A consumer brand sells kits that open hatches, roof windows and TV lifts. It needs an electric push-pull actuator, built under contract and sold under its own label. Buyers fit it themselves between two brackets and never open or adjust it. It must therefore stop by itself at both ends and stay put when the power is off.

The brackets and control box are already on sale and stay as they are. Both bracket pins are parallel, 6 mm or 1/4 inch. The rear bracket takes an end up to 18 mm wide, the front one up to 20 mm. No end may stand more than 10 mm past its pin, and the rear bracket's jaws reach 8 mm the other way. The actuator swings freely on its pins and sees no deliberate side load. The control box reverses the polarity on two wires and limits the current.

| Need | Target or limit |
|---|---|
| Supply | 12 V DC, two wires, 5 A limit in the control box |
| Thrust | 1,500 N, push and pull |
| Speed without load | 7 mm/s |
| Stroke | 300 mm, stopping by itself at both ends |
| Pin centres | 405 mm closed, 705 mm open |
| Holding, power off | 1,000 N |
| Duty at full thrust | 25% |
| Room across the line of thrust | 95 x 55 mm, with the cable exit but not the free cable |
| Mass | 1.4 kg at most |
| Environment | IP54, -20 to +75 °C |
| Volume | 50,000 a year |
| Factory price | US$17 at most |

## Design

**1. What the numbers ask**

The closed pin distance leaves 105 mm beyond the stroke for everything that doesn't move. Thrust acts both ways, so every joint in its path needs a push face and a pull face. The control box allows 5 A. The motor takes about 4 A at 1,500 N, so the limit lets through about 1,500 x 5/4 = 1,900 N. I size the load path for that.

**2. Motor beside the tube**

A motor in line with the screw would add its 73 mm to the closed length, giving 478 mm between pins. So the motor lies beside the tube, 35 mm from the screw, and both stand on one face of a flat gearbox. The lug stands on the other face, on the screw's axis, so thrust runs straight from pin to pin. Motor and tube clear each other by 1 mm.

**3. A screw that holds without a brake**

- A ball screw would run back under load and need a brake. The price rules out both.
- A trapezoidal 12 x 3 thread has a lead angle of atan(3/(π x 10.5)) = 5.2°. At an assumed 35% efficiency its friction angle is about 9.4°, so it holds. A two-start 12 x 6 thread, at 10.3°, would run back.
- Fully out, 306 mm of screw is in compression. On its 8.5 mm root it buckles at π² x 210,000 x 256 / 306² = 5,700 N. A 10 x 3 screw, with a 6.5 mm root, would buckle at about 1,900 N, which is the peak itself.
- The rod is 20 x 16 mm aluminium tube. Taken over the whole 705 mm it buckles at about 6,300 N.

**4. Three spur stages**

- The motor is a bought 38 mm brushed type, 5,500 rpm and 0.07 N m at 25% duty. The stages 11:39, 12:39 and 11:37 give 38.8:1, and 5,500 / 38.8 x 3 / 60 = 7.1 mm/s.
- Thrust is 0.07 x 38.8 x 0.75 x 0.35 x 2π / 0.003 = 1,490 N, with gears assumed at 75%. That is 10 N short of the rating.
- A worm at 45% would need 0.117 N m from the motor, about 4 x 0.117 / 0.07 = 6.7 A, which is over the limit.
- Two equal spur stages would need 68-tooth wheels. At modules 0.5 and 0.7, with 35 mm between motor and screw, the two wheels alone would span 57 mm, over the 55 mm limit.
- The last mesh carries 2.04 / 0.01295 = 158 N on 6 mm of tooth, roughly 105 MPa. That is too much for moulded gears, so they are sintered steel.

**5. Thrust both ways through one bearing**

A plain 8 x 22 ball bearing takes too little thrust. A double-row angular contact bearing, 8 x 22 x 11, has a static rating of 2.6 kN.

- In push, the screw's shoulder loads the inner ring, and a circlip holds the outer ring. The groove's shoulder sees 1,900 / 35 mm² = 54 MPa in zinc.
- In pull, an M8 x 1 nut draws the output gear's hub against the inner ring, and a lip in the base holds the outer ring. That adds at most about 53 MPa in the screw's thread core to what the nut's tightening puts there.
- Pull also tries to part cover and base. The two cover screws nearest the lug take about 800 N each at the peak, against some 1,500 N of preload at 1.2 N m.

The tube carries no thrust, only the nut's torque and side forces.

**6. A tube shaped by what lies in it**

The limit switches must sit beside a 20 mm rod. A round tube centred on the screw would need a bore radius of 18 mm to hold them, but the motor's surface is 16 mm away. So the tube is round, radius 15 mm, on the motor side and runs by two straight flanks to a flat opposite. One inner lip holds the switch strip; the other also keys the nut.

The tube is extruded aluminium with a 1.5 mm wall. Steel at that wall would add about 0.3 kg and break the mass limit.

**7. Stopping on two wires**

Two normally closed microswitches lie in series with the motor, each bridged by a 5 A diode so that reversed supply can drive off again. No circuit board is needed, which serves the price. The nut's cam and horn take each switch between them like a fork, and the strip floats 0.5 mm each way, so play in the tube doesn't change the pressing depth. If a switch fails, the nut meets the bearing boss or the tip guide 4 mm later.

**8. Keeping water out**

Nitrile gaskets under cover and tube are squeezed 20% against metal lands. A fibre gasket seals the motor face. An O-ring wipes the rod, and the cable relief is moulded onto the lead. A skirt on the front cap forms a labyrinth through which the housing breathes as the rod moves.

**How the pieces are made**

- Gearbox base and cover: zinc die castings, with bearing seats and pin holes machined so that the gear centres hold. Painted.
- Tube: 6063 extrusion, sawn and drilled; the bore stays as extruded, so its neighbours have play.
- Rod: drawn 6061 tube, threaded and drilled. Plug: turned 6061.
- Lead screw: C45, turned, with a run-out groove for the cut thread and a milled flat.
- Stepped gears and output gear: pressed, sintered, hardened. Motor pinion: hobbed from 42CrMo4 and hardened.
- Drive nut and tip guide: moulded acetal; the nut's threads are cut afterwards.
- Front cap: PA6-GF30, moulded, then bored and grooved. Switch strip: PBT-GF30, with pegs staked over the switches.
- Relief and grommet: moulded TPE. Gaskets and PET wire guard: die-cut.
- Bought: motor, bearing, bush, circlip, pins, nut, screws, washer, O-ring, switches, diodes, lead, splice, label.

**Wiring**

The red core goes to the motor. The black one is spliced to a wire that runs behind the guard, through a grommet into the tube, through both switches and back to the motor's other tab.

**Assembly**

1. Fit the grommet, gear pins and dowels to the base.
2. Press the bearing on the screw, insert both from the gear side and fit the circlip.
3. Lay the tube gasket. Run on the nut and fit the tip guide.
4. Press the plug into the rod, screw the rod tight on the nut and fit three M3 locking screws. Timed threads bring the pin holes parallel.
5. Slide the wired strip into the tube and the tube over the rod, drawing the wires through the grommet. Fix the tube, then the cap.
6. Fit the motor with its pinion. Lay gasket and lead, solder, and lay the guard.
7. Fit the output gear and tighten its nut to 6 N m. Add the stepped gears and grease.
8. Close the cover with three screws. Test cut-offs, current and holding. Stick the label on the tube's flat.

Three screws open the gearbox for service. The switches sit deeper, in the tube.

**Check against the brief**

- Supply: two wires and 12 V, met; the estimated 4 A at full thrust, against 5 A, is to be tested. The actuator has no stall cut-out: on a bare battery a blocked rod could draw about 17 A and reach some 6,500 N, which would damage bearing and nut and could buckle the extended screw or let a hatch fall. A label of 80 x 16 mm on the tube's flat therefore allows no supply but the control box. It can only warn: a buyer who ignores it has no other protection. This stays open: the actuator needs its own fast current limiter or a slip clutch, and the model has neither yet.
- Thrust: 1,490 N on assumed efficiencies misses 1,500 N. The motor needs more torque at no less speed; then to be tested.
- Speed: to be tested; 7.1 mm/s at the motor's nominal 5,500 rpm leaves a margin of only 1%, so the motor's order must set that as its least speed under gear drag. At full thrust it will be slower.
- Stroke: 300 mm nominal; cut-off point and coasting to be tested. If they are off, the switches' pegs must move.
- Pin centres and brackets: 405 and 705 mm nominal, subject to the same test. The 6.5 mm holes lie 9.5 mm from each end (limit 10), and the rear one 9.5 mm from the gearbox (jaws 8): met. The rod fills the front bracket's 20 mm, so its drawing may allow no plus tolerance. The tapered lug is 17.8 mm wide at the edge of the rear bracket's jaws, which leaves under 0.2 mm of their 18 mm for tolerance and paint.
- Holding 1,000 N: to be tested, also under vibration.
- Duty: full thrust takes all of the motor's 0.07 N m at 25%, so a margin needs the stronger motor; heating to be tested.
- Room: met, about 85 x 47 mm of 95 x 55 over screw head and cable relief.
- Mass: met on estimate, 1.2 kg of 1.4: motor 0.31, screw 0.24, tube 0.15, rod 0.11, the rest about 0.4.
- IP54: to be tested; the breathing cap is doubtful and may need a vent membrane. The motor stands outside the housing, so its order must ask for IP54.
- Temperature: to be tested. The rod's rim presses the acetal nut at about 29 MPa at the peak, so creep at 75 °C matters. It must be worked out before release, also for the zinc under the cover screws' preload.
- Volume: the processes suit 50,000 a year; cutting the long thread is the slow step.
- Price: not costed; quotes must be set against the US$17. Castings, sintered gears, the plain screw and the missing board and brake serve it.

Fully out, nut and cap guide the rod over only 43 mm, so brackets must not load it sideways.

design.py (build123d, millimetres) builds the pieces and their assembly, and ends with product, the parts list, where each made piece names the folder of its shop programs. Its other words: bodies: what moves as one, the first standing still; joins: how the copies of a body hold; joints: a tree, each at 0 in the pose drawn; flexible: thin and springy; couples: gears, screws, belts and cables; followers: pushed along until they touch; cables: drawn only; order: each copy with the way it comes from, and how far; show: about six seconds of the product at work; stands: false if it is held, hung or bolted down; mounted: what a wall, door or bench holds; set: formed after fitting; carries: the load of its use; yearly: how many are made in a year; spec: the ratings, loads, sizes and flows of such a product; lead: screwed in along its way; drives: what moves each axis; tools: tool points with their payload; tolerances: datums, sizes and fits that matter, by piece. Part 1 of 2:

FILE: design.py
"""Electric linear actuator, 12 V, 1500 N, 7 mm/s, 300 mm stroke, drawn closed."""

import math

from build123d import *


# Sizes stand in the actuator's frame: Z runs along the rod from the gearbox's rear face, X from the motor to the tube, Y to the floor.
STROKE = 300
OVERRUN = 4  # from each end of the stroke to the hard stop behind it
PIN_HOLE = 6.5  # for the 6 mm or 1/4 inch clevis pin of a mounting bracket
PIN_EDGE = 9.5
PIN_SPAN = STROKE + 105

# Gearbox
BOX_W = 40
BOX_NOSE = 20
BOX_CHAMFER = 8.5
MOTOR_X = -35
BOX_WALL = 2
COVER_H = 16
COVER_FLOOR = 3
COVER_DRAFT = 1.25
SEAM = 0.8
BASE_FLOOR = 20
BASE_FACE = 22.5
BASE_DRAFT = 2
LUG_D, LUG_FLATS, LUG_L, LUG_DRAFT = 20, 18, 19, 3
COVER_SCREWS = [(9.5, 15), (9.5, -15), (-50, 0)]
SCREW_BOSS_R = 3.5
HEAD_RECESS_D, HEAD_RECESS_H = 7.8, 1.9
DOWELS = [(14.5, -9), (-38, 14.5)]
DOWEL_BOSS_R, DOWEL_L = 3, 8
PIN_D, GEAR_PIN_L = 3, 18
PIN_SLIP, PIN_PRESS = 3.05, 2.98  # reamed holes
PIN_FOOT = 20.5  # where gear pins and dowels end in the base
PIN_HOLE_END = 21.3
PIN_BOSS_R, PIN_BOSS_TOP, PIN_SEAT_END = 3, 4.5, 1.5  # in the cover
DOWEL_SEAT_END = 11
RIB_W, RIB_TOP = 1.6, 4.2  # in the cover
SPINE_TOP = 17  # rib and ring in the base
WIRE_RIB_OFF, WIRE_RIB_W, WIRE_WAY_END = 12.9, 1.8, -21  # two ribs keep the wires along the wall
GUARD_T, GUARD_PLAY, GUARD_HOLE, GUARD_EDGE = 0.5, 0.2, 14, -10.5  # a sheet between the wires and the output gear
GUARD_RIB_R, GUARD_RIB_ANGLES = 15.5, (-90, 0, 90)  # three ribs of the cover hold the sheet off the gear
GASKET_T, GASKET_W = 1, 2.2  # 50 Shore A, squeezed 20% to the seam

# Tube, cap and rod
TUBE_R, TUBE_FLAT_W = 15, 20
TUBE_WALL = 1.5
TUBE_SEAM, TUBE_GASKET_T = 1.2, 1.5
TUBE_START = BASE_FACE + TUBE_SEAM
TUBE_END = STROKE + 75
FLANK = math.asin(TUBE_R / math.hypot(BOX_NOSE, TUBE_FLAT_W / 2)) - math.atan2(TUBE_FLAT_W / 2, BOX_NOSE)
BORE_R, BORE_FLAT = TUBE_R - TUBE_WALL, BOX_NOSE - TUBE_WALL
LIP_X, LIP_T, LIP_Y = 16, 1.1, -7  # a lip holds the switch strip's plain edge
KEY_X, KEY_T, KEY_Y = 10.3, 2, 8.7  # a second holds the strip's wall and keys the nut
TUBE_LANDS = [(LIP_X + LIP_T / 2, LIP_Y - 0.9), (KEY_X + KEY_T / 2, KEY_Y + 0.9)]  # on the base; the lips seat on them, which squeezes the gasket 20%
TUBE_PLAY = 0.25  # to the base's boss and collar, for a bore that is left as extruded
PAD_R, PAD_PLAY = 6, 0.05  # a pad on the boss backs the tube's wall under each clamp screw
COLLAR_W, COLLAR_H, POST_BLEND = 2.8, 3, 4.5
POST_ANGLES, POST_W, POST_R, POST_TOP = (138, -138), 7, 20.5, 31.5  # in the gap beside the motor
CLAMP_SCREW_Z, CLAMP_SCREW_L = 27.5, 6  # their tips bear on the tube at 0.25 N m
TUBE_SCREW_Z = 28.5
TUBE_SCREW_HOLE, TUBE_POST_W = 4.5, 7.6  # the play lets the tube be pressed onto its two lands before the screw is tightened
CAP_L, CAP_SCREW_Z = 9, TUBE_END - 5
CAP_SPIGOT_L, CAP_PLAY, CAP_RIB_ANGLES = 10, 0.2, (120, -120)  # two crush ribs take up the play
CAP_SKIRT_L = 3  # it follows the whole bore: a labyrinth that lets the housing breathe and turns splashes away
CAP_BORE, CAP_PILOT, CAP_BOSS_W, CAP_FRONT_WALL = 20.2, 2.4, 5.8, 2.5
CAP_SCREW_D, CAP_SCREW_HOLE, CAP_SCREW_HEAD, CAP_SCREW_L = 3, 3.2, 5.5, 8  # it ends 2 mm short of the rod
SEAL_CORD, SEAL_GROOVE_D, SEAL_GROOVE_W, SEAL_Z = 1.5, 22.5, 2, 5  # O-ring 20 x 1.5
CAP_LEAD_IN = 0.4
LABEL_L, LABEL_W, LABEL_T, LABEL_Z = 80, 16, 0.2, 200  # on the tube's flat
ROD_D = 20
ROD_BORE = 16
ROD_END = PIN_SPAN - LUG_L + 2 * PIN_EDGE
ROD_COUNTERSINK = 7.2
PLUG_SEAT, PLUG_PRESS, PLUG_L = 16.5, 0.04, 16
PLUG_HOLE = 7.5

# Lead screw Tr 12 x 3 and its bearings
SCREW_D, LEAD, SCREW_ROOT = 12, 3, 8.5
NUT_MINOR, NUT_MAJOR = 9, 12.5
THREAD_ANGLE, THREAD_GAP = 30, 1.6  # width of each groove at the pitch line
BEARING_D, BEARING_OD, BEARING_W = 8, 22, 11  # 30/8, two rows in angular contact, for thrust both ways
BEARING_Z = 23.5
BEARING_LIP_D, BEARING_BOSS_TOP = 18.5, BEARING_Z + BEARING_W + 2.5
BORE_CLIP_GROOVE, BORE_CLIP_SLOT, BORE_CLIP_T = 23, 1.1, 1  # DIN 472, 22 x 1
GEAR_NUT_PITCH, GEAR_NUT_FLATS, GEAR_NUT_H = 1, 13, 4  # ISO 4035 M8 x 1; it clamps gear and bearing to the shoulder at 6 N m, and takes the pull
GEAR_SEAT_D, GEAR_FLAT = 7.97, 3.1  # one flat drives the screw
BUSH_D, BUSH_OD, BUSH_L, BUSH_PRESS = 6, 10, 6, 0.03  # s7 in H7
BUSH_TOP = 4
BUSH_SEAT_END = BUSH_TOP - BUSH_L
TAIL_D, TAIL_END, TAIL_ROOT = 5.95, -1, 8
SHOULDER_Z = BEARING_Z + BEARING_W
COLLAR_END = SHOULDER_Z + 2
UNDERCUT_D, UNDERCUT_L = 8.3, 5
TIP_D, TIP_L, TIP_TAP_L = 7.9, 5.5, 9
GUIDE_D, GUIDE_L, GUIDE_HUB_D, GUIDE_RIBS = 15.5, 7, 13, 6  # a cup; the washer clamps its floor to the tip's end face at 0.25 N m
GUIDE_HOLE, GUIDE_MOUTH, GUIDE_CORNER = 4.5, 0.5, 0.4  # the chamfer at its mouth clears the end of the thread

# Drive nut
NUT_Z = BEARING_BOSS_TOP + OVERRUN
FINS, FIN_T, FIN_GAP, FACING_STOCK = 3, 3, 2, 0.4
FLANGE_L = FINS * FIN_T + (FINS - 1) * FIN_GAP
NUT_PLAY, NUT_FLAT, NUT_WEB_T, NUT_HUB_D = 0.2, 9.3, 1.9, 16
SPIGOT_D, SPIGOT_PITCH, SPIGOT_L, PILOT_L = 17, 1, 15, 5  # M17 x 1; the rod is tight on the flange, which takes the push
NUT_L = FLANGE_L + SPIGOT_L
ROD_START = NUT_Z + FLANGE_L
ROD_PILOT_D, ROD_PILOT_L, ROD_THREAD_L = 17.1, 6.5, 19
LOCK_ANGLES, LOCK_Z, LOCK_HOLE = (60, 180, -60), 3.2, 3.2  # three M3 screws in the rod's wall stand in holes of the spigot as keys
THREAD_END = NUT_Z + NUT_L + STROKE + OVERRUN
CAM_X = LIP_X - NUT_PLAY  # the cam runs under a lip of the tube, which keeps the nut off the switches
CAM_FLAT, CAM_RAMP, CAM_RISE, CAM_DRAFT = (5, 8), 4.8, 2, 1.5
HORN_X, HORN_PLAY, HORN_RAMP, HORN_RISE = 11.8, 0.1, 3, 1  # it backs the switch opposite the cam

# Spur gears, 38.8 to 1: module, pinion, wheel
STAGE_1, STAGE_2, STAGE_3 = (0.5, 11, 39), (0.6, 12, 39), (0.7, 11, 37)
SHIFT, BACKLASH = 0.4, 0.1
GEAR_Z, GEAR_L, WHEEL_W = 4.7, 11.1, 4
HUB_D, HUB_H = 12, 2.7
OUTPUT_Z, OUTPUT_W, OUTPUT_HUB_D, OUTPUT_PLAY = 9.3, 6, 12, 0.1
OUTPUT_RECESS_D = 19  # sinks the nut, with room for its socket
OUTPUT_L = BEARING_Z - OUTPUT_Z
PINION_Z, PINION_L, PINION_BORE = 11, 6, 3.16
FIRST_GEAR_ANGLE = 36  # about the motor's axis

# Motor
MOTOR_D, MOTOR_END = 38, 96
MOTOR_GASKET_T = 0.5
MOTOR_Z = BASE_FACE + MOTOR_GASKET_T
MOTOR_L = MOTOR_END - MOTOR_Z
MOTOR_CAP_T, MOTOR_RING_T = 2.3, 0.7
MOTOR_CAN_L = MOTOR_L - 2 * (MOTOR_CAP_T + MOTOR_RING_T)
MOTOR_CAN_BORE = 35
MOTOR_BOSS_D, MOTOR_BOSS_H, MOTOR_SEAT_D = 13, 3, 13.05
MOTOR_SHAFT_D = 3.175
MOTOR_BOLT_R = 14.5  # between the magnets and clear of the armature
MOTOR_SCREW_R, MOTOR_SCREW_ANGLES = 12.5, (-45, 135)
MOTOR_TAB_R, MOTOR_TAB_ANGLES, MOTOR_TAB_L, MOTOR_TAB_HOLE = 11.5, (-135, -90), 6, 4
MOTOR_TAB_W, MOTOR_TAB_T, MOTOR_SLEEVE_D, MOTOR_SLEEVE_L = 2.8, 0.5, 3.6, 3.5  # a sleeve keeps each tab off the base
CORE_D, CORE_Z, CORE_L, CORE_SLOTS = 24.4, 24, 34, 12
COMMUTATOR_D, COMMUTATOR_Z, COMMUTATOR_L = 9, 7, 10

# Limit switches 20 x 10 x 6.4 on their strip
SWITCH_L, SWITCH_H, SWITCH_T, SWITCH_FOOT = 19.8, 10.2, 6.4, 2.9
SWITCH_PITCH, SWITCH_HOLE = 9.5, 2.35
PLUNGER_X, PLUNGER_D, PLUNGER_EDGE, PLUNGER_FREE, PLUNGER_TRAVEL = -2.5, 2, 0.7, 8.9, 1.3
PLUNGER_FOOT = SWITCH_H - SWITCH_FOOT - 1.2
TERMINAL_X, TERMINAL_L, TERMINAL_W, TERMINAL_T, TERMINAL_EYE = 8, 3.5, 2.8, 0.5, 2
STRIP_T, STRIP_BACK, STRIP_END_PLAY = 1.1, BORE_FLAT - 0.1, 0.6
STRIP_FLOAT = 0.5  # to each side, so that a switch can follow the nut
STRIP_FACE, STRIP_EDGE = STRIP_BACK - STRIP_T, (BORE_R - STRIP_BACK * math.sin(FLANK)) / math.cos(FLANK) - STRIP_FLOAT
STRIP_WALL_H = STRIP_BACK - (KEY_X + KEY_T + 0.2)  # the wall keeps terminals and diodes off the tube
STRIP_START, STRIP_END = BEARING_BOSS_TOP, TUBE_END - CAP_SPIGOT_L - STRIP_END_PLAY
PEG_D, PEG_DRAFT, STAKE_D, STAKE_H = 2.3, 0.55, 3.4, 0.4  # the heads clear the rod by 0.5
RIB_GAP, RIB_T, RIB_H = 2.8, 1.2, 2.2  # two ribs pinch the wires
SWITCH_Y, PLUNGER_LINE = 1.5, STRIP_FACE - SWITCH_T / 2
# Cam and horn take each switch between them like a fork, so the play of nut and strip in the tube doesn't count.
# It opens after 0.5 +-0.3 mm, on the cam's ramp and 1.6 mm before the end, and the rod coasts on to the crest, which presses it 1.1 to 1.2 mm.
PRESSED = 1.2
CAM_Y, HORN_Y = SWITCH_Y - PLUNGER_FREE + PRESSED, SWITCH_Y + SWITCH_FOOT + HORN_PLAY
PLUNGER_FLAT = PLUNGER_D / 2 - PLUNGER_EDGE
SWITCH_ZS = [NUT_Z + CAM_FLAT[0] - PLUNGER_FLAT - PLUNGER_X, NUT_Z + STROKE + CAM_FLAT[1] + PLUNGER_FLAT - PLUNGER_X]
WIRE_D, WIRE_HOLE_D, WIRE_HOLE_AT = 1.5, 4.5, (14.9, 6.6)
GROMMET_BORE, GROMMET_FLANGE_D, GROMMET_LIP = 3.1, 5.4, 0.7
SPLICE_D, SPLICE_L, SPLICE_AT = 2.5, 12, (-14, -15)

# Lead and strain relief
CABLE_D, CABLE_ANGLE, CABLE_Z = 4.5, -135, 10.5
NOTCH_W, NOTCH_DRAFT, RELIEF_INSIDE = 8, 3, 5
RELIEF_FLANGE_W, RELIEF_FLANGE_T, RELIEF_RIBS, RELIEF_RIB_PITCH = 12, 2, 4, 3.1
SHEATH_IN, SHEATH_OUT = RELIEF_INSIDE + 0.5, RELIEF_FLANGE_T + RELIEF_RIBS * RELIEF_RIB_PITCH + 1  # the stretch of the lead that lies in the relief's mould

UP = (Align.CENTER, Align.CENTER, Align.MIN)
DOWN = (Align.CENTER, Align.CENTER, Align.MAX)


def polar(r, angle, x=0):
    return x + r * math.cos(math.radians(angle)), r * math.sin(math.radians(angle))


def slope(angle):
    return math.tan(math.radians(angle))


def centre_distance(stage):
    return stage[0] * (stage[1] + stage[2]) / 2


def second_gear_place():
    """Where the second stepped gear meshes with both the first one and the output gear."""
    a, b, c = centre_distance(STAGE_3), math.hypot(*FIRST_GEAR), centre_distance(STAGE_2)
    return polar(a, math.degrees(math.atan2(FIRST_GEAR[1], FIRST_GEAR[0]) + math.acos((a * a + b * b - c * c) / (2 * a * b))))


def meshed(at, turn, teeth, other_at, other_teeth):
    """The turn that puts the other gear's teeth into the gaps of this one."""
    line = math.degrees(math.atan2(other_at[1] - at[1], other_at[0] - at[0]))
    return line + 180 - (0.5 - (line - turn) * teeth / 360) * 360 / other_teeth


MOTOR_AT = (MOTOR_X, 0)
FIRST_GEAR = polar(centre_distance(STAGE_1), FIRST_GEAR_ANGLE, MOTOR_X)
SECOND_GEAR = second_gear_place()
GEAR_PINS = [FIRST_GEAR, SECOND_GEAR]
SECOND_TURN = meshed((0, 0), 0, STAGE_3[2], SECOND_GEAR, STAGE_3[1])
FIRST_TURN = meshed(SECOND_GEAR, SECOND_TURN, STAGE_2[2], FIRST_GEAR, STAGE_2[1])
PINION_TURN = meshed(FIRST_GEAR, FIRST_TURN, STAGE_1[2], MOTOR_AT, STAGE_1[1])
MOTOR_SCREWS = [polar(MOTOR_SCREW_R, a, MOTOR_X) for a in MOTOR_SCREW_ANGLES]
MOTOR_TABS = [polar(MOTOR_TAB_R, a, MOTOR_X) for a in MOTOR_TAB_ANGLES]


# Outlines that several pieces share

def box_outline(inset=0):
    """The gearbox: round at the motor, chamfered at the tube."""
    half, nose = BOX_W / 2 - inset, BOX_NOSE - inset
    cut = BOX_CHAMFER - inset * (2 - math.sqrt(2))
    with BuildSketch() as outline:
        with BuildLine():
            Polyline((MOTOR_X, -half), (nose - cut, -half), (nose, cut - half), (nose, half - cut), (nose - cut, half), (MOTOR_X, half))
            ThreePointArc((MOTOR_X, half), (MOTOR_X - half, 0), (MOTOR_X, -half))
        make_face()
    return outline.sketch


def tube_outline(r, flat):
    """The tube's family of sections: a radius, two tangent flanks and a flat."""
    x, y, corner = r * math.sin(FLANK), r * math.cos(FLANK), (r - flat * math.sin(FLANK)) / math.cos(FLANK)
    with BuildSketch() as outline:
        with BuildLine():
            Polyline((x, -y), (flat, -corner), (flat, corner), (x, y))
            ThreePointArc((x, y), (-r, 0), (x, -y))
        make_face()
    return outline.sketch


def corners(sketch):
    """The vertices at which an outline is not smooth."""
    ends = [(edge @ t, edge % t) for edge in sketch.edges() for t in (0, 1)]
    sharp = lambda ways: ways[0].cross(ways[1]).length > 0.02
    return [v for v in sketch.vertices() if len(ways := [w for p, w in ends if (p - v.center()).length < 1e-4]) == 2 and sharp(ways)]


def bar(a, b, width):
    """A round-ended strip between two points, for ribs and webs."""
    with BuildSketch() as outline:
        with Locations(Location(((a[0] + b[0]) / 2, (a[1] + b[1]) / 2), math.degrees(math.atan2(b[1] - a[1], b[0] - a[0])))):
            SlotCenterToCenter(math.dist(a, b), width)
    return outline.sketch


def room_outline(ribs=()):
    """The gear chamber at the seam, with the screw and dowel bosses tied to its wall, and ribs that stand off it."""
    with BuildSketch() as room:
        add(box_outline(BOX_WALL))
        ties = [*zip(COVER_SCREWS, (68, -68, 180), [SCREW_BOSS_R] * 3), *zip(DOWELS, (-10, 90), [DOWEL_BOSS_R] * 2)]
        for (x, y), angle, r in ties:
            dx, dy = polar(6, angle)
            add(bar((x, y), (x + dx, y + dy), 2 * r), mode=Mode.SUBTRACT)
        Polygon(COVER_SCREWS[1], (BOX_NOSE + 5, -BOX_W / 2 - 5), DOWELS[0], align=None, mode=Mode.SUBTRACT)
        add(bar(COVER_SCREWS[1], DOWELS[0], 5), mode=Mode.SUBTRACT)
        for angle in ribs:
            add(bar(polar(GUARD_RIB_R, angle), polar(BOX_NOSE, angle), RIB_W), mode=Mode.SUBTRACT)
        fillet(corners(room.sketch_local), 0.8)
    return room.sketch


def lips_outline(play=0):
    """The two lips in the tube's bore, or the room that they need."""
    with BuildSketch() as lips:
        for x, thickness, tip in ((LIP_X, LIP_T, LIP_Y), (KEY_X, KEY_T, KEY_Y)):
            with Locations((x + thickness / 2, tip + math.copysign(3, tip))):
                RectangleRounded(thickness + 2 * play, 6 + 2 * play, 0.4 + play)
    return lips.sketch


def notch_outline(width, top):
    """The U in which the strain relief sits, about the cable's axis and open toward the seam."""
    x, y = polar(width / 2, -NOTCH_DRAFT)
    mouth = x + (top - y) * slope(NOTCH_DRAFT)
    with BuildSketch() as outline:
        with BuildLine():
            Polyline((x, y), (mouth, top), (-mouth, top), (-x, y))
            ThreePointArc((-x, y), (0, -width / 2), (x, y))
        make_face()
    return outline.sketch


def gear_outline(module, teeth, pinion):
    """Involute teeth of 20 degrees, two arcs to a flank, with round roots. Pinions are shifted out; wheels are shifted in and carry the backlash."""
    shift, play = (SHIFT, 0) if pinion else (-SHIFT, BACKLASH)
    pressure, pitch = math.radians(20), module * teeth / 2
    base, tip, root = pitch * math.cos(pressure), pitch + module * (1 + shift), pitch - module * (1.25 - shift)
    foot = root + module / 4

    def half_tooth(r):
        roll = math.acos(min(base / r, 1))
        return math.degrees((module * (math.pi / 2 + 2 * shift * math.tan(pressure)) - play) / (2 * pitch) + math.tan(pressure) - pressure - math.tan(roll) + roll)

    radii = [foot + (tip - foot) * k / 4 for k in range(5)]
    with BuildSketch() as outline:
        with BuildLine():
            for k in range(teeth):
                middle, step = k * 360 / teeth, 360 / teeth
                rising = [polar(r, middle - half_tooth(r)) for r in radii]
                falling = [polar(r, middle + half_tooth(r)) for r in reversed(radii)]
                tooth = [*rising, polar(tip, middle), *falling, polar(root, middle + step / 2), polar(foot, middle + step - half_tooth(foot))]
                for start in range(0, len(tooth) - 1, 2):
                    ThreePointArc(*tooth[start:start + 3])
        make_face()
    return outline.sketch


def thread_groove(inner, outer, widens):
    """One turn of a Tr 12 x 3 groove, which widens outward (1) in the screw and inward (-1) in the nut."""
    pitch_r = (SCREW_D - LEAD / 2) / 2
    with BuildPart() as groove:
        with BuildLine() as path:
            Helix(LEAD, LEAD, pitch_r)
        with BuildSketch(Plane.XZ):
            Polygon(*[(r, side * (THREAD_GAP / 2 + widens * (r - pitch_r) * slope(THREAD_ANGLE / 2))) for r, side in ((inner, -1), (outer, -1), (outer, 1), (inner, 1))], align=None)
        sweep(path=path.line, is_frenet=True)
    return groove.part


def turned(*profile):
    """A solid of revolution about Z from (radius, z) points."""
    with BuildPart() as solid:
        with BuildSketch(Plane.XZ):
            Polygon(*profile, align=None)
        revolve(axis=Axis.Z)
    return solid.part


def drafted(outline, start, end, angle, edge=0):
    """A block that stands on the outline at the level start and narrows toward the level end, where its edge may be rounded."""
    with BuildPart() as block:
        extrude(outline, abs(end - start), taper=angle)
        if edge:
            fillet(block.edges().group_by(Axis.Z)[-1], edge)
        if end < start:
            mirror(about=Plane.XY, mode=Mode.REPLACE)
    return Pos(0, 0, start) * block.part


def lead_in(d, z, inward, size=0.3):
    """The chamfer at a bore's mouth; the bore runs toward inward, 1 or -1."""
    return turned((0, z), (d / 2 + size, z), (d / 2 - 0.1, z + inward * (size + 0.1)), (0, z + inward * (size + 0.1)))


def round_edge(part, d, z):
    """The part's round edge of this diameter at this level."""
    return [e for e in part.edges().filter_by(GeomType.CIRCLE) if abs(2 * e.radius - d) < 1e-3 and abs(e.arc_center.Z - z) < 1e-3]


def radial(angle, r, z):
    """A plane that faces away from the rod's axis."""
    return Plane((*polar(r, angle), z), x_dir=(0, 0, 1), z_dir=(*polar(1, angle), 0))


# Gearbox

CABLE_PLANE = Plane((*polar(BOX_W / 2, CABLE_ANGLE, MOTOR_X), CABLE_Z), x_dir=(*polar(1, CABLE_ANGLE + 90), 0), z_dir=(*polar(1, CABLE_ANGLE), 0))


def cover_casting():
    """The cover as it leaves the die; z = 0 is its rear face."""
    with BuildPart() as cover:
        add(drafted(box_outline(), COVER_H, 0, COVER_DRAFT, 0.4))
        add(drafted(room_outline(GUARD_RIB_ANGLES), COVER_H, COVER_FLOOR, 1.5, 0.4), mode=Mode.SUBTRACT)
        with BuildPart(mode=Mode.PRIVATE) as pads:  # bush boss, ribs and the pads under the screw heads
            with BuildSketch(Plane.XY.offset(COVER_FLOOR)):
                Circle(7.5)
                with PolarLocations(12, 3, start_angle=-90, angular_range=270):
                    Rectangle(13, RIB_W)
                for x, y in COVER_SCREWS[:2] + [(-14, 15), (-14, -15)]:
                    add(bar((0, 0), (1.2 * x, 1.2 * y), RIB_W))
                with Locations(*COVER_SCREWS):
                    Circle(5.6)
                add(box_outline(1.5), mode=Mode.INTERSECT)
            extrude(amount=RIB_TOP - COVER_FLOOR)
        add(pads.part)
        with Locations(*[(x, y, COVER_FLOOR) for x, y in GEAR_PINS]):
            Cone(PIN_BOSS_R + 0.4, PIN_BOSS_R, PIN_BOSS_TOP - COVER_FLOOR, align=UP)
        with BuildPart() as lug:
            narrower = LUG_L * slope(LUG_DRAFT)
            Cone(LUG_D / 2 - narrower, LUG_D / 2, LUG_L, align=DOWN)
            for plane in (Plane.XZ, Plane.YZ):
                with BuildSketch(plane):
                    Polygon((LUG_FLATS / 2, 0), (-LUG_FLATS / 2, 0), (narrower - LUG_FLATS / 2, -LUG_L), (LUG_FLATS / 2 - narrower, -LUG_L), align=None)
                extrude(amount=LUG_D, both=True, mode=Mode.INTERSECT)
            fillet(lug.edges().group_by(Axis.Z)[0], 0.8)
        fillet([e for e in cover.edges().filter_by_position(Axis.Z, -0.01, 0.01) if e.center().length < LUG_D / 2 + 0.1], 0.8)
        with Locations(*COVER_SCREWS):
            Cone(HEAD_RECESS_D / 2 + 0.1, HEAD_RECESS_D / 2 - 0.1, HEAD_RECESS_H, align=UP, mode=Mode.SUBTRACT)
            Cone(1.5, 2, COVER_H, align=UP, mode=Mode.SUBTRACT)
        with Locations((0, 0, BUSH_SEAT_END)):
            Cone(BUSH_OD / 2 - 0.7, BUSH_OD / 2 - 0.25, RIB_TOP - BUSH_SEAT_END, align=UP, mode=Mode.SUBTRACT)
        with BuildSketch(CABLE_PLANE.offset(1)):
            add(notch_outline(NOTCH_W, COVER_H - CABLE_Z))
        extrude(amount=-5, mode=Mode.SUBTRACT)
    return cover.part


def make_gearbox_cover():
    with BuildPart() as cover:
        add(cover_casting())
        with Locations(Plane.XZ * Pos(0, PIN_EDGE - LUG_L)):
            Cylinder(PIN_HOLE / 2, 2 * LUG_D, mode=Mode.SUBTRACT)
        with Locations((0, 0, BUSH_SEAT_END)):
            Cylinder(BUSH_OD / 2, COVER_H, align=UP, mode=Mode.SUBTRACT)
        add(lead_in(BUSH_OD, RIB_TOP, -1, 0.4), mode=Mode.SUBTRACT)
        with Locations(*COVER_SCREWS):
            Cylinder(4.5 / 2, COVER_H, align=UP, mode=Mode.SUBTRACT)
        for places, end, mouth in ((GEAR_PINS, PIN_SEAT_END, PIN_BOSS_TOP), (DOWELS, DOWEL_SEAT_END, COVER_H)):
            with Locations(*[(x, y, end) for x, y in places]):
                Cylinder(PIN_SLIP / 2, mouth - end, align=UP, mode=Mode.SUBTRACT)
                add(lead_in(PIN_SLIP, mouth - end, -1), mode=Mode.SUBTRACT)
    return cover.part


def in_base(z):
    """The base's own z = 0 is the plane on which the cover seats."""
    return z - COVER_H


def post_blend():
    """The collar sweeps up to the side of a clamp post."""
    face, top, height = in_base(BASE_FACE), in_base(BASE_FACE) + COLLAR_H, POST_TOP - BASE_FACE
    side = height * slope(1.5) - POST_W / 2
    with BuildPart() as blend:
        with BuildSketch(Plane.YZ.rotated((0, 0, POST_ANGLES[0]))):
            with BuildLine():
                Polyline((side, top + POST_BLEND), (0, top + POST_BLEND), (0, top), (side - POST_BLEND, top))
                RadiusArc((side - POST_BLEND, top), (side, top + POST_BLEND), -1.2 * POST_BLEND)
            make_face()
        extrude(amount=POST_R)
        with Locations((0, 0, face)):
            Cone(TUBE_R + COLLAR_W, TUBE_R + COLLAR_W - height * slope(3), height, align=UP, mode=Mode.INTERSECT)
    return blend.part


def base_casting():
    rim, floor, face = SEAM, in_base(BASE_FLOOR), in_base(BASE_FACE)
    narrower = (face - rim) * slope(BASE_DRAFT)
    with BuildPart() as base:
        add(drafted(box_outline(), rim, face, BASE_DRAFT))
        add(drafted(room_outline(), rim, floor, 5, 0.4), mode=Mode.SUBTRACT)
        with BuildSketch(mode=Mode.PRIVATE) as lands:  # they set the gasket's squeeze
            with Locations(*COVER_SCREWS):
                Circle(SCREW_BOSS_R - 0.05)
            add(box_outline(GASKET_W + 0.1), mode=Mode.INTERSECT)
        add(drafted(lands.sketch, rim, 0, 5))
        with Locations((*MOTOR_AT, floor)):  # ring round the motor's boss
            Cone(MOTOR_BOSS_D / 2 + 2.2, MOTOR_BOSS_D / 2 + 2.45, BASE_FLOOR - SPINE_TOP, align=DOWN)
        add(drafted(bar(*GEAR_PINS, 2), floor, in_base(SPINE_TOP), 5, 0.4))  # rib
        for ends in (((WIRE_RIB_OFF, 0), (WIRE_RIB_OFF, 3)), ((WIRE_WAY_END, -WIRE_RIB_OFF), (0, -WIRE_RIB_OFF))):
            add(drafted(bar(*ends, WIRE_RIB_W), floor, rim, 5, 0.4))
        with Locations(*GEAR_PINS):
            Cone(PIN_BOSS_R + 0.2, PIN_BOSS_R + 0.55, floor, align=UP)
        with BuildPart():  # collar and the two clamp posts outside the tube
            with BuildSketch(Plane.XY.offset(face)):
                add(tube_outline(TUBE_R + COLLAR_W, BOX_NOSE + 1))
                with Locations(*COVER_SCREWS[:2]):
                    Circle(4.2)
                add(box_outline(narrower + 0.05), mode=Mode.INTERSECT)
                Polygon((0, 0), polar(40, POST_ANGLES[0]), (-40, 0), polar(40, POST_ANGLES[1]), align=None, mode=Mode.SUBTRACT)
            extrude(amount=COLLAR_H, taper=3)
            add([post_blend(), post_blend().mirror(Plane.XZ)])
            for angle in POST_ANGLES:
                with BuildSketch(Plane.XY.offset(face)):
                    with Locations(Rot(0, 0, angle) * Pos(POST_R - 4, 0)):
                        RectangleRounded(8, POST_W, 0.8)
                extrude(amount=POST_TOP - BASE_FACE, taper=1.5)
            room = [tube_outline(TUBE_R + gap, BOX_NOSE + 3) for gap in (TUBE_PLAY, TUBE_PLAY + 0.25)]
            loft([Pos(0, 0, face) * room[0], Pos(0, 0, in_base(POST_TOP)) * room[1]], ruled=True, mode=Mode.SUBTRACT)
            with Locations(*[(x, y, face) for x, y in COVER_SCREWS[:2]]):
                Cone(2.4, 2.7, COLLAR_H, align=UP, mode=Mode.SUBTRACT)  # room for the cover screws' tips
        with BuildSketch(Plane.XY.offset(face)) as spigot:  # bearing boss and the post for the tube screw
            Circle(BORE_R - TUBE_PLAY)
            Rectangle(BORE_FLAT, TUBE_POST_W, align=(Align.MIN, Align.CENTER))
            fillet(spigot.vertices().filter_by_position(Axis.X, 1, BOX_NOSE), 0.8)
            with Locations(*[polar(BORE_R - PAD_PLAY - PAD_R, a) for a in POST_ANGLES]):
                Circle(PAD_R)
        extrude(amount=BEARING_BOSS_TOP - BASE_FACE, taper=1)
        for land in TUBE_LANDS:
            add(drafted(bar(land, (BORE_R / 2, 0), 2.2), face, in_base(TUBE_START), 5))
        seat, top = in_base(SHOULDER_Z) - 0.3, in_base(BEARING_BOSS_TOP)
        add(turned((0, floor), (BEARING_OD / 2 - 0.25, floor), (BEARING_OD / 2 - 0.75, seat), (BEARING_LIP_D / 2 + 0.1, seat), (BEARING_LIP_D / 2 - 0.1, top), (0, top)), mode=Mode.SUBTRACT)
        with Locations((*MOTOR_AT, in_base(SPINE_TOP))):
            Cone(MOTOR_BOSS_D / 2 - 0.2, MOTOR_BOSS_D / 2 - 0.6, BASE_FACE - SPINE_TOP, align=UP, mode=Mode.SUBTRACT)
        for places, d in (([WIRE_HOLE_AT], WIRE_HOLE_D), (MOTOR_TABS, MOTOR_TAB_HOLE), (MOTOR_SCREWS, 3.5)):
            with Locations(*[(x, y, floor) for x, y in places]):
                Cone(d / 2 + 0.15, d / 2 - 0.05, face - floor, align=UP, mode=Mode.SUBTRACT)
    return base.part


def make_gearbox_base():
    floor = in_base(BASE_FLOOR)
    with BuildPart() as base:
        add(base_casting())
        with Locations((0, 0, floor)):
            Cylinder(BEARING_OD / 2, SHOULDER_Z - BASE_FLOOR, align=UP, mode=Mode.SUBTRACT)
        add(lead_in(BEARING_OD, floor, 1, 0.4), mode=Mode.SUBTRACT)
        with Locations((0, 0, in_base(BEARING_Z))):
            Cylinder(BORE_CLIP_GROOVE / 2, BORE_CLIP_SLOT, align=DOWN, mode=Mode.SUBTRACT)
        with Locations(MOTOR_AT):
            Cylinder(MOTOR_SEAT_D / 2, in_base(BASE_FACE), align=UP, mode=Mode.SUBTRACT)
        for places, mouth in ((GEAR_PINS, 0), (DOWELS, SEAM)):
            with Locations(*places):
                Cylinder(PIN_PRESS / 2, in_base(PIN_HOLE_END), align=UP, mode=Mode.SUBTRACT)
                add(lead_in(PIN_PRESS, mouth, 1), mode=Mode.SUBTRACT)
        with Locations(*COVER_SCREWS):
            Cylinder(4 / 2, in_base(BASE_FACE), align=UP, mode=Mode.SUBTRACT)  # M4
        with Locations(radial(0, BOX_NOSE, in_base(TUBE_SCREW_Z))):
            Cylinder(4 / 2, BOX_NOSE / 2, align=DOWN, mode=Mode.SUBTRACT)  # M4
        with Locations(*[radial(a, POST_R, in_base(CLAMP_SCREW_Z)) for a in POST_ANGLES]):
            Cylinder(3 / 2, POST_R - TUBE_R, align=DOWN, mode=Mode.SUBTRACT)  # M3
    return base.part


def make_gearbox_gasket():
    with BuildPart() as gasket:
        with BuildSketch():
            add(box_outline())
            add(box_outline(GASKET_W), mode=Mode.SUBTRACT)
        extrude(amount=GASKET_T)
    return gasket.part


def make_tube_gasket():
    with BuildPart() as gasket:
        with BuildSketch():
            add(tube_outline(TUBE_R, BOX_NOSE))
            add(tube_outline(BORE_R, BORE_FLAT + 0.05), mode=Mode.SUBTRACT)
        extrude(amount=TUBE_GASKET_T)
    return gasket.part


MOTOR_GASKET_HOLES = [((0, 0), MOTOR_BOSS_D + 0.2), *[(polar(MOTOR_SCREW_R, a), 3.4) for a in MOTOR_SCREW_ANGLES], *[(polar(MOTOR_TAB_R, a), MOTOR_SLEEVE_D + 0.1) for a in MOTOR_TAB_ANGLES]]


def make_motor_gasket():
    with BuildPart() as gasket:
        with BuildSketch():
            Circle(MOTOR_D / 2)
            for at, d in MOTOR_GASKET_HOLES:
                with Locations(at):
                    Circle(d / 2, mode=Mode.SUBTRACT)
        extrude(amount=MOTOR_GASKET_T)
    return gasket.part


def guard_outline():
    """It covers the output gear and the wires' way, and is located by a dowel and two of the base's lands."""
    with BuildSketch() as outline:
        with Locations((GUARD_EDGE, 0)):
            Rectangle(BOX_W, BOX_W, align=(Align.MIN, Align.CENTER))
        with Locations((WIRE_WAY_END, WIRE_RIB_W / 2 - WIRE_RIB_OFF)):
            Rectangle(BOX_W / 2, BOX_W / 2, align=(Align.MIN, Align.MAX))
        add(box_outline(GASKET_W + GUARD_PLAY), mode=Mode.INTERSECT)
        with Locations(*COVER_SCREWS[:2]):
            Circle(SCREW_BOSS_R + GUARD_PLAY, mode=Mode.SUBTRACT)
        add(bar(DOWELS[0], (DOWELS[0][0], -BOX_W / 2), PIN_D + GUARD_PLAY), mode=Mode.SUBTRACT)
        fillet(corners(outline.sketch_local), 0.5)
        Circle(GUARD_HOLE / 2, mode=Mode.SUBTRACT)
    return outline.sketch


def make_wire_guard():
    with BuildPart() as guard:
        extrude(guard_outline(), GUARD_T)
    return guard.part


def make_lead():
    """The stretch of the lead on which the strain relief is moulded; z as for the relief."""
    with BuildPart() as lead:
        with Locations((0, 0, -SHEATH_IN)):
            Cylinder(CABLE_D / 2, SHEATH_IN + SHEATH_OUT, align=UP)
    return lead.part


def make_strain_relief():
    """It is moulded onto the lead; z runs along the cable from the cover's outer face, y toward the seam."""
    top, inner = COVER_H - CABLE_Z, -RELIEF_INSIDE
    with BuildPart() as relief:
        with BuildSketch(Plane.XY.offset(inner)):  # inner flange
            add(notch_outline(NOTCH_W + 3, top))
        extrude(amount=-inner)
        with Locations(Location((0, 0, -BOX_W / 2), (90, 0, 0))):
            Cylinder(BOX_W / 2 - BOX_WALL - 0.4, 2 * COVER_H, mode=Mode.INTERSECT)
        with BuildSketch(Plane.XY.offset(inner)):  # neck, a little wider than the notch
            add(notch_outline(NOTCH_W + 0.3, top))
        extrude(amount=-inner)
        with BuildSketch():
            add(notch_outline(RELIEF_FLANGE_W, RELIEF_FLANGE_W / 2))
        extrude(amount=RELIEF_FLANGE_T)
        with Locations((0, 0, RELIEF_FLANGE_T)):
            Cone(3.4, 3, RELIEF_RIBS * RELIEF_RIB_PITCH, align=UP)
        for k in range(RELIEF_RIBS):
            with BuildSketch(Plane.XZ):
                with Locations((4.3 - 0.2 * k, RELIEF_FLANGE_T + (k + 1) * RELIEF_RIB_PITCH)):
                    RectangleRounded(2.5, 2, 0.5, align=(Align.MAX, Align.MAX))
            revolve(axis=Axis.Z)
        Cylinder(CABLE_D / 2, 40, mode=Mode.SUBTRACT)
    return relief.part


def make_wire_grommet():
    """z = 0 is the face of the flange that lies on the gear chamber's floor."""
    bore, neck, flange, grip = GROMMET_BORE / 2, WIRE_HOLE_D / 2, GROMMET_FLANGE_D / 2, BASE_FACE - BASE_FLOOR
    return turned((bore, -GROMMET_LIP), (flange, -GROMMET_LIP), (flange, 0), (neck, 0), (neck, grip), (flange, grip), (flange, grip + GROMMET_LIP), (bore, grip + GROMMET_LIP))


# Gears

def make_motor_pinion():
    with BuildPart() as pinion:
        extrude(gear_outline(*STAGE_1[:2], True), PINION_L)
        Cylinder(PINION_BORE / 2, PINION_L, align=UP, mode=Mode.SUBTRACT)
        add(lead_in(PINION_BORE, PINION_L, -1), mode=Mode.SUBTRACT)
    return pinion.part


def stepped_gear(wheel_stage, pinion_stage, bore, hub_h=0):
    """The wheel stands on z = 0 and the pinion rises from it, or from a hub on it."""
    with BuildPart() as gear:
        extrude(gear_outline(wheel_stage[0], wheel_stage[2], False), WHEEL_W)
        extrude(gear_outline(*pinion_stage[:2], True), GEAR_L)
        if hub_h:
            with Locations((0, 0, WHEEL_W)):
                Cylinder(HUB_D / 2, hub_h, align=UP)
            fillet(round_edge(gear, HUB_D, WHEEL_W), 0.5)
        mouth, r = PIN_SLIP / 2 + 0.2, bore / 2
        add(turned((0, 0), (mouth, 0), (r, mouth - r), (r, GEAR_L - mouth + r), (mouth, GEAR_L), (0, GEAR_L)), mode=Mode.SUBTRACT)
    return gear.part


def make_first_gear(bore=PIN_SLIP):
    return stepped_gear(STAGE_1, STAGE_2, bore, HUB_H)


def make_second_gear(bore=PIN_SLIP):
    return stepped_gear(STAGE_2, STAGE_3, bore)


def output_bore_outline():
    """The bore with its flat."""
    r = (GEAR_SEAT_D + OUTPUT_PLAY) / 2
    with BuildSketch() as outline:
        Circle(r)
        with Locations((GEAR_FLAT + OUTPUT_PLAY / 2, 0)):
            Rectangle(r, 2 * r, align=(Align.MIN, Align.CENTER), mode=Mode.SUBTRACT)
    return outline.sketch


def make_output_gear():
    """Its hub bears on the bearing's inner ring, and the nut on the floor of its recess."""
    with BuildPart() as gear:
        extrude(gear_outline(STAGE_3[0], STAGE_3[2], False), OUTPUT_W)
        Cylinder(OUTPUT_HUB_D / 2, OUTPUT_L, align=UP)
        Cylinder(OUTPUT_RECESS_D / 2, GEAR_NUT_H, align=UP, mode=Mode.SUBTRACT)
        fillet(round_edge(gear, OUTPUT_HUB_D, OUTPUT_W) + round_edge(gear, OUTPUT_RECESS_D, GEAR_NUT_H), 0.5)
        extrude(output_bore_outline(), OUTPUT_L, mode=Mode.SUBTRACT)
        chamfer(gear.faces().sort_by(Axis.Z)[-1].inner_wires()[0].edges(), 0.3)
    return gear.part


# Screw, nut and rod

def on_screw(z):
    """The lead screw's own z = 0 is the shoulder that bears on the ball bearing."""
    return z - SHOULDER_Z


GEAR_THREAD_END = OUTPUT_Z + GEAR_NUT_H + 2 * GEAR_NUT_PITCH
FLAT_END = BEARING_Z + 0.7
THREAD_START = COLLAR_END + UNDERCUT_L


def make_lead_screw():
    tail, journal, outer, relief, tip = TAIL_D / 2, BEARING_D / 2, SCREW_D / 2, UNDERCUT_D / 2, TIP_D / 2
    seat, end = GEAR_SEAT_D / 2, THREAD_END + TIP_L
    profile = [(0, TAIL_END), (tail - 0.5, TAIL_END), (tail, TAIL_END + 0.5), (tail, TAIL_ROOT), (seat - 0.6, TAIL_ROOT), (seat, TAIL_ROOT + 0.6),
               (seat, BEARING_Z - 1), (journal, BEARING_Z - 0.5), (journal, SHOULDER_Z), (outer, SHOULDER_Z), (outer, COLLAR_END), (relief, COLLAR_END),
               (relief, THREAD_START), (outer, THREAD_START + outer - relief), (outer, THREAD_END - outer + relief), (relief, THREAD_END),
               (tip, THREAD_END), (tip, end - 0.4), (tip - 0.4, end), (0, end)]
    groove = thread_groove(SCREW_ROOT / 2, outer + 0.2, 1)
    with BuildPart() as screw:
        add(turned(*[(r, on_screw(z)) for r, z in profile]), rotation=(0, 0, 90))
        with Locations(*[(0, 0, on_screw(NUT_Z) + k * LEAD) for k in range(-1, math.ceil((THREAD_END - NUT_Z) / LEAD) + 1)]):
            add(groove, mode=Mode.SUBTRACT)
        with Locations((GEAR_FLAT, 0, on_screw(FLAT_END))):
            Box(SCREW_D, SCREW_D, FLAT_END - TAIL_END, align=(Align.MIN, Align.CENTER, Align.MAX), mode=Mode.SUBTRACT)
        with Locations((0, 0, on_screw(end))):
            Cylinder(4 / 2, TIP_TAP_L, align=DOWN, mode=Mode.SUBTRACT)  # M4
            Cylinder(3.3 / 2, TIP_TAP_L + 2, align=DOWN, mode=Mode.SUBTRACT)
    return screw.part


def nut_moulding():
    """The nut before it is bored and threaded; z = 0 is its rear face."""
    reach, lean = BORE_R + 1, (BORE_R + 1) * slope(1)
    with BuildPart() as nut:
        with BuildSketch(Plane.YZ.offset(NUT_FLAT)):  # fins, drafted from the middle; the rear face is flat, and stops on the bearing boss
            for k in range(FINS):
                z0 = k * (FIN_T + FIN_GAP)
                z1 = z0 + FIN_T + FACING_STOCK * (k == FINS - 1)
                rear = [(-reach, z0 + lean), (0, z0), (reach, z0 + lean)] if k else [(-reach, z0), (reach, z0)]
                Polygon(*rear, (reach, z1 - lean), (0, z1), (-reach, z1 - lean), align=None)
        extrude(amount=-NUT_FLAT - reach)
        with BuildSketch(Plane.XY.offset(FIN_T / 2)):  # the web that carries cam and horn
            back = NUT_FLAT - NUT_WEB_T
            Polygon((back, 0), (back + lean, -reach), (NUT_FLAT, -reach), (NUT_FLAT, reach), (back + lean, reach), align=None)
        extrude(amount=FLANGE_L - FIN_T)
        (z0, z1), crest = CAM_FLAT, CAM_Y + (PLUNGER_LINE - NUT_FLAT) * slope(CAM_DRAFT)
        first, last, toe = z0 - CAM_RAMP, z1 + CAM_RAMP, crest - CAM_RISE
        with BuildSketch(mode=Mode.PRIVATE) as cam:
            Polygon((-reach, first), (toe, first), (crest, z0), (crest, z1), (toe, last), (-reach, last), align=None)
        add(Plane.YZ * drafted(cam.sketch, NUT_FLAT, CAM_X, CAM_DRAFT))
        with BuildSketch(Plane.YZ.offset(NUT_FLAT)):  # the horn; its back takes the screw's torque to the tube's key
            back, first, last = KEY_Y - NUT_PLAY, first + 0.2, last - 0.2
            Polygon((HORN_Y + HORN_RISE, first), (back - 0.5, first), (back, first + 1.5), (back, last - 1.5), (back - 0.5, last),
                    (HORN_Y + HORN_RISE, last), (HORN_Y, last - HORN_RAMP), (HORN_Y, first + HORN_RAMP), align=None)
        extrude(amount=HORN_X - NUT_FLAT, dir=(1, 0, 0))
        with BuildPart(mode=Mode.INTERSECT) as fit:  # the tube's bore, with a lead-in for it
            extrude(tube_outline(BORE_R - NUT_PLAY, BORE_FLAT), FLANGE_L + FACING_STOCK)
            chamfer(fit.edges().group_by(Axis.Z)[-1], 1)
        with Locations((0, 0, FIN_T / 2)):
            Cylinder(NUT_HUB_D / 2, FLANGE_L - FIN_T, align=UP)
        with Locations((0, 0, FLANGE_L)):
            Cylinder(SPIGOT_D / 2 + 0.15, SPIGOT_L, align=UP)
        Cone(NUT_MINOR / 2 - 0.1, NUT_MINOR / 2 - 0.4, NUT_L, align=UP, mode=Mode.SUBTRACT)
    return nut.part


def make_drive_nut():
    spigot, bore = SPIGOT_D / 2, NUT_MINOR / 2
    groove = thread_groove(bore - 0.2, NUT_MAJOR / 2, -1)
    with BuildPart() as nut:
        add(nut_moulding())
        add(turned((spigot, FLANGE_L), (BOX_NOSE, FLANGE_L), (BOX_NOSE, NUT_L), (spigot - 0.7, NUT_L), (spigot, NUT_L - 0.7)), mode=Mode.SUBTRACT)
        Cylinder(bore, NUT_L, align=UP, rotation=(0, 0, 90), mode=Mode.SUBTRACT)
        with Locations(*[(0, 0, (k - 1.5) * LEAD) for k in range(math.ceil(NUT_L / LEAD) + 2)]):
            add(groove, mode=Mode.SUBTRACT)
        with Locations(*[radial(a, 0, FLANGE_L + LOCK_Z) for a in LOCK_ANGLES]):
            Cylinder(LOCK_HOLE / 2, SPIGOT_D, align=UP, mode=Mode.SUBTRACT)
    return nut.part


def make_tip_guide():
    with BuildPart() as guide:
        with BuildSketch() as section:  # ribs run in the rod and let its air by
            Circle(GUIDE_HUB_D / 2)
            with PolarLocations(GUIDE_HUB_D / 2, GUIDE_RIBS):
                Rectangle(4, 2.5)
            Circle(GUIDE_D / 2, mode=Mode.INTERSECT)
        extrude(amount=GUIDE_L, taper=0.6)
        mouth, floor = TIP_D / 2 + 0.16, TIP_D / 2 + 0.08
        Cone(mouth, floor, TIP_L, align=UP, mode=Mode.SUBTRACT)
        fillet(round_edge(guide, 2 * floor, TIP_L), GUIDE_CORNER)
        chamfer(round_edge(guide, 2 * mouth, 0), GUIDE_MOUTH)
        Cylinder(GUIDE_HOLE / 2, GUIDE_L, align=UP, mode=Mode.SUBTRACT)
    return guide.part


ROD_L = ROD_END - ROD_START


def make_rod():
    outer, bore, thread, pilot, seat = ROD_D / 2, ROD_BORE / 2, SPIGOT_D / 2, ROD_PILOT_D / 2, PLUG_SEAT / 2
    with BuildPart() as rod:
        add(turned((pilot + 0.3, 0), (outer, 0), (outer, ROD_L - 0.8), (outer - 0.8, ROD_L), (seat + 0.3, ROD_L), (seat, ROD_L - 0.3), (seat, ROD_L - PLUG_L),
                   (bore, ROD_L - PLUG_L), (bore, ROD_THREAD_L), (thread, ROD_THREAD_L), (thread, ROD_PILOT_L), (pilot, ROD_PILOT_L), (pilot, 0.3)))
        with Locations(*[radial(a, outer, ROD_L - PIN_EDGE) for a in (90, -90)]):
            CounterSinkHole(PIN_HOLE / 2, ROD_COUNTERSINK / 2, outer, 90)
        with Locations(*[radial(a, 0, LOCK_Z) for a in LOCK_ANGLES]):
            Cylinder(3 / 2, ROD_D, align=UP, mode=Mode.SUBTRACT)  # M3
    return rod.part


def make_rod_plug():
    r = (PLUG_SEAT + PLUG_PRESS) / 2
    with BuildPart() as plug:
        add(turned((0, 0), (r - 0.4, 0), (r, 1), (r, PLUG_L), (0, PLUG_L)))
        with Locations(Plane.XZ * Pos(0, PLUG_L - PIN_EDGE)):
            Cylinder(PLUG_HOLE / 2, 2 * ROD_D, mode=Mode.SUBTRACT)
    return plug.part


# Tube, cap and switch strip

TUBE_L = TUBE_END - TUBE_START


def tube_section():
    with BuildSketch() as section:
        add(tube_outline(TUBE_R, BOX_NOSE))
        fillet(section.vertices().group_by(Axis.X)[-1], 0.8)
        with BuildSketch(mode=Mode.SUBTRACT) as bore:
            add(tube_outline(BORE_R, BORE_FLAT))
            add(lips_outline(), mode=Mode.SUBTRACT)
            fillet(corners(bore.sketch_local), 0.4)
    return section.sketch


def make_outer_tube():
    with BuildPart() as tube:
        extrude(tube_section(), TUBE_L)
        with Locations(radial(0, BOX_NOSE, TUBE_SCREW_Z - TUBE_START)):
            Hole(TUBE_SCREW_HOLE / 2, 3)
        with Locations(radial(0, BOX_NOSE, CAP_SCREW_Z - TUBE_START)):
            CounterSinkHole(CAP_SCREW_HOLE / 2, CAP_SCREW_HEAD / 2, 3, 90)
    return tube.part


def cap_moulding():
    """The cap before it is bored and grooved; z = 0 is the shoulder that meets the tube."""
    with BuildPart() as cap:
        with BuildSketch() as outline:
            add(tube_outline(TUBE_R + 0.2, BOX_NOSE + 0.2))
            fillet(outline.vertices().group_by(Axis.X)[-1], 1)
        extrude(amount=CAP_L, taper=1.5)
        chamfer(cap.edges().group_by(Axis.Z)[-1], 0.6)
        with BuildSketch(mode=Mode.PRIVATE) as spigot:  # with the boss for the cap screw
            Circle(BORE_R - CAP_PLAY)
            Rectangle(BORE_FLAT, CAP_BOSS_W, align=(Align.MIN, Align.CENTER))
            fillet(spigot.vertices().filter_by_position(Axis.X, 1, BOX_NOSE), 0.8)
        add(drafted(spigot.sketch, 0, -CAP_SPIGOT_L, 0.6))
        chamfer(cap.edges().group_by(Axis.Z)[0], 0.5)
        with BuildSketch(mode=Mode.PRIVATE) as skirt:
            add(tube_outline(BORE_R - CAP_PLAY, BORE_FLAT - CAP_PLAY))
            fillet(skirt.vertices().group_by(Axis.X)[-1], 0.8)
        add(drafted(skirt.sketch, 0, -CAP_SKIRT_L, 2))
        extrude(lips_outline(CAP_PLAY), -CAP_SKIRT_L, mode=Mode.SUBTRACT)
        with Locations(*[polar(BORE_R - 1, a) for a in CAP_RIB_ANGLES]):
            Cone(0.5, 1, CAP_SPIGOT_L - 1, align=DOWN)
        with BuildSketch(mode=Mode.PRIVATE) as pocket:  # cored out on each side of the boss
            Polygon((14.2, CAP_BOSS_W / 2 + 0.72), (16.3, CAP_BOSS_W / 2 + 0.72), (16.3, 7.3), (11.3, 8.7), align=None)
            offset(amount=0.7)
        hollow = drafted(pocket.sketch, -CAP_SKIRT_L, CAP_L - CAP_FRONT_WALL, 1, 0.4)
        add([hollow, hollow.mirror(Plane.XZ)], mode=Mode.SUBTRACT)
        bore = CAP_BORE / 2
        add(turned((0, -CAP_SPIGOT_L), (bore + 1, -CAP_SPIGOT_L), (bore + 0.8, 0), (bore - 0.15, 1.5), (bore - 0.25, CAP_L - CAP_LEAD_IN - 0.25), (bore + CAP_LEAD_IN, CAP_L), (0, CAP_L)), mode=Mode.SUBTRACT)
        with Locations(radial(0, BOX_NOSE, CAP_SCREW_Z - TUBE_END)):
            Hole(CAP_PILOT / 2, BOX_NOSE / 2)
    return cap.part


def make_front_cap():
    with BuildPart() as cap:
        add(cap_moulding())
        Cylinder(CAP_BORE / 2, CAP_L, align=UP, mode=Mode.SUBTRACT)
        with Locations((0, 0, SEAL_Z)):
            Cylinder(SEAL_GROOVE_D / 2, SEAL_GROOVE_W, mode=Mode.SUBTRACT)
    return cap.part


STRIP_L = STRIP_END - STRIP_START

CHANNEL = (SWITCH_ZS[0] + 45, SWITCH_ZS[1] - 45)  # between these the two wires lie in the strip


def make_switch_strip(staked=True):
    """It lies on z = 0 and runs along x. Its pegs are moulded long and heat-staked over the switches."""
    neck, head, top = PEG_D / 2 - SWITCH_T * slope(PEG_DRAFT), STAKE_D / 2, STRIP_T + SWITCH_T
    stake = turned((0, top), (head, top), (head, top + STAKE_H), (0, top + STAKE_H))
    end = top if staked else top + stake.volume / (math.pi * neck**2)
    with BuildPart() as strip:
        with BuildSketch(Plane.YZ):  # the wall leans with the tube's flank
            outside, inside = STRIP_EDGE, STRIP_EDGE - STRIP_T / math.cos(FLANK)
            wall = [(y + z * math.tan(FLANK), z) for y, z in ((outside, 0), (outside, STRIP_WALL_H), (inside, STRIP_WALL_H), (inside, STRIP_T))]
            Polygon((-STRIP_EDGE, 0), *wall, (-STRIP_EDGE, STRIP_T), align=None)
        extrude(amount=STRIP_L)
        with Locations((STRIP_L, 0, 0)):  # a stop for the cap's boss
            Box(RIB_T, CAP_BOSS_W, STRIP_T + RIB_H - 0.4, align=(Align.MAX, Align.CENTER, Align.MIN))
        with BuildSketch(Plane.XZ):  # the nose is tapered, to lead into the tube
            Polygon((0, 0), (STRIP_L, 0), (STRIP_L, STRIP_WALL_H / 2), (STRIP_L - 2.5, STRIP_WALL_H), (0.2, STRIP_WALL_H), (0, STRIP_T), align=None)
        extrude(amount=BORE_R, both=True, mode=Mode.INTERSECT)
        chamfer(strip.edges().filter_by(Axis.Z).group_by(Axis.X)[-1].sort_by(Axis.Y)[0], 2)
        with BuildSketch(Plane.XY.offset(STRIP_T)):
            with Locations(*[(sum(CHANNEL) / 2 - STRIP_START, side * (RIB_GAP + RIB_T) / 2) for side in (1, -1)]):
                Rectangle(CHANNEL[1] - CHANNEL[0], RIB_T)
        extrude(amount=RIB_H, taper=1)
        with Locations(*[(z - STRIP_START + side * SWITCH_PITCH / 2, SWITCH_Y) for z in SWITCH_ZS for side in (1, -1)]):
            add(turned((0, STRIP_T), (PEG_D / 2, STRIP_T), (neck, end), (0, end)))
            if staked:
                add(stake)
    return strip.part


# The bought motor; z = 0 is the face that seats on the base. Its bearings, brush springs and capacitor are left out

def make_motor_can():
    with BuildPart() as can:
        Cylinder(MOTOR_D / 2, MOTOR_CAN_L, align=UP)
        Cylinder(MOTOR_CAN_BORE / 2, MOTOR_CAN_L, align=UP, mode=Mode.SUBTRACT)
    return can.part


def make_motor_ring():
    with BuildPart() as ring:
        Cylinder(MOTOR_D / 2, MOTOR_RING_T, align=UP)
        Cylinder(MOTOR_CAN_BORE / 2, MOTOR_RING_T, align=UP, mode=Mode.SUBTRACT)
    return ring.part


def make_motor_front_cap():
    with BuildPart() as cap:
        Cylinder(MOTOR_D / 2, MOTOR_CAP_T, align=UP)
        Cylinder(MOTOR_CAN_BORE / 2, COMMUTATOR_Z - 0.5, align=UP)
        Cylinder(MOTOR_BOSS_D / 2, MOTOR_BOSS_H, align=DOWN)
        chamfer(cap.edges().group_by(Axis.Z)[0], 0.4)
        Cylinder(MOTOR_SHAFT_D / 2 + 0.02, 20, mode=Mode.SUBTRACT)
        with Locations(*[polar(MOTOR_SCREW_R, a) for a in MOTOR_SCREW_ANGLES], (MOTOR_BOLT_R, 0), (-MOTOR_BOLT_R, 0)):
            Cylinder(3 / 2, 20, mode=Mode.SUBTRACT)  # M3
    return cap.part


def make_motor_rear_cap():
    """z = 0 is its outer face."""
    with BuildPart() as cap:
        Cylinder(MOTOR_D / 2, MOTOR_CAP_T, align=DOWN)
        chamfer(cap.edges().group_by(Axis.Z)[-1], 0.5)
        Cylinder(MOTOR_CAN_BORE / 2, 5, align=DOWN)
        Cone(5, 4.7, 2.5, align=UP)
        with Locations((0, 0, 1)):
            Cylinder(MOTOR_SHAFT_D / 2 + 0.02, 6, align=DOWN, mode=Mode.SUBTRACT)
        with Locations((MOTOR_BOLT_R, 0), (-MOTOR_BOLT_R, 0)):
            Cylinder(3.2 / 2, 5, align=DOWN, mode=Mode.SUBTRACT)
    return cap.part


def make_motor_magnet():
    with BuildPart() as magnet:
        with BuildSketch(Plane.XZ):
            with Locations((CORE_D / 2 + 0.4, CORE_Z - 2)):
                Rectangle((MOTOR_CAN_BORE - CORE_D) / 2 - 0.4, CORE_L + 4, align=(Align.MIN, Align.MIN))
        revolve(axis=Axis.Z, revolution_arc=130)
    return magnet.part


def make_motor_brush():
    """A carbon brush in its holder, on the front cap."""
    with BuildPart() as brush:
        with Locations((COMMUTATOR_D / 2 + 1.5, 0, COMMUTATOR_Z - 0.5)):
            Box(10, 6, 8.5, align=(Align.MIN, Align.CENTER, Align.MIN))
        with Locations((COMMUTATOR_D / 2, 0, COMMUTATOR_Z + 2)):
            Box(2, 4, 5, align=(Align.MIN, Align.CENTER, Align.MIN))
    return brush.part


def make_motor_terminal():
    with BuildPart() as tab:
        Box(MOTOR_TAB_T, MOTOR_TAB_W, MOTOR_TAB_L, align=DOWN)
        with Locations(Plane.YZ * Pos(0, 1.3 - MOTOR_TAB_L)):
            Cylinder(0.6, 2, mode=Mode.SUBTRACT)
    return tab.part


def make_motor_sleeve():
    with BuildPart() as sleeve:
        Cylinder(MOTOR_SLEEVE_D / 2, MOTOR_SLEEVE_L, align=DOWN)
        chamfer(sleeve.edges().group_by(Axis.Z)[0], 0.3)
        Box(MOTOR_TAB_T, MOTOR_TAB_W, MOTOR_TAB_L, align=DOWN, mode=Mode.SUBTRACT)
    return sleeve.part


def armature_slots():
    with BuildSketch() as slots:
        with PolarLocations(8.2, CORE_SLOTS):
            Trapezoid(3.6, 5.6, 80, rotation=90)
    return slots.sketch


def make_motor_armature():
    with BuildPart() as armature:
        with BuildSketch(Plane.XY.offset(CORE_Z)):
            Circle(CORE_D / 2)
            add(armature_slots(), mode=Mode.SUBTRACT)
            with PolarLocations(CORE_D / 2, CORE_SLOTS):
                Rectangle(3, 1.2, mode=Mode.SUBTRACT)
        extrude(amount=CORE_L)
        r, nose = MOTOR_SHAFT_D / 2, PINION_Z - MOTOR_Z
        add(turned((0, nose), (r - 0.3, nose), (r, nose + 0.3), (r, MOTOR_L), (0, MOTOR_L)))
    return armature.part


def make_motor_winding():
    """The coils in their slots, their two heads and the commutator."""
    with BuildPart() as winding:
        with BuildSketch(Plane.XY.offset(CORE_Z)):
            add(armature_slots())
        extrude(amount=CORE_L)
        shaft, head, end = MOTOR_SHAFT_D / 2, CORE_D / 2 - 0.9, CORE_Z + CORE_L
        add(turned((shaft, COMMUTATOR_Z), (COMMUTATOR_D / 2, COMMUTATOR_Z), (COMMUTATOR_D / 2, COMMUTATOR_Z + COMMUTATOR_L), (head - 2, CORE_Z - 5), (head, CORE_Z - 2), (head, CORE_Z), (shaft, CORE_Z)))
        add(turned((shaft, end), (head, end), (head, end + 2), (head - 3, end + 6), (shaft, end + 6)))
    return winding.part
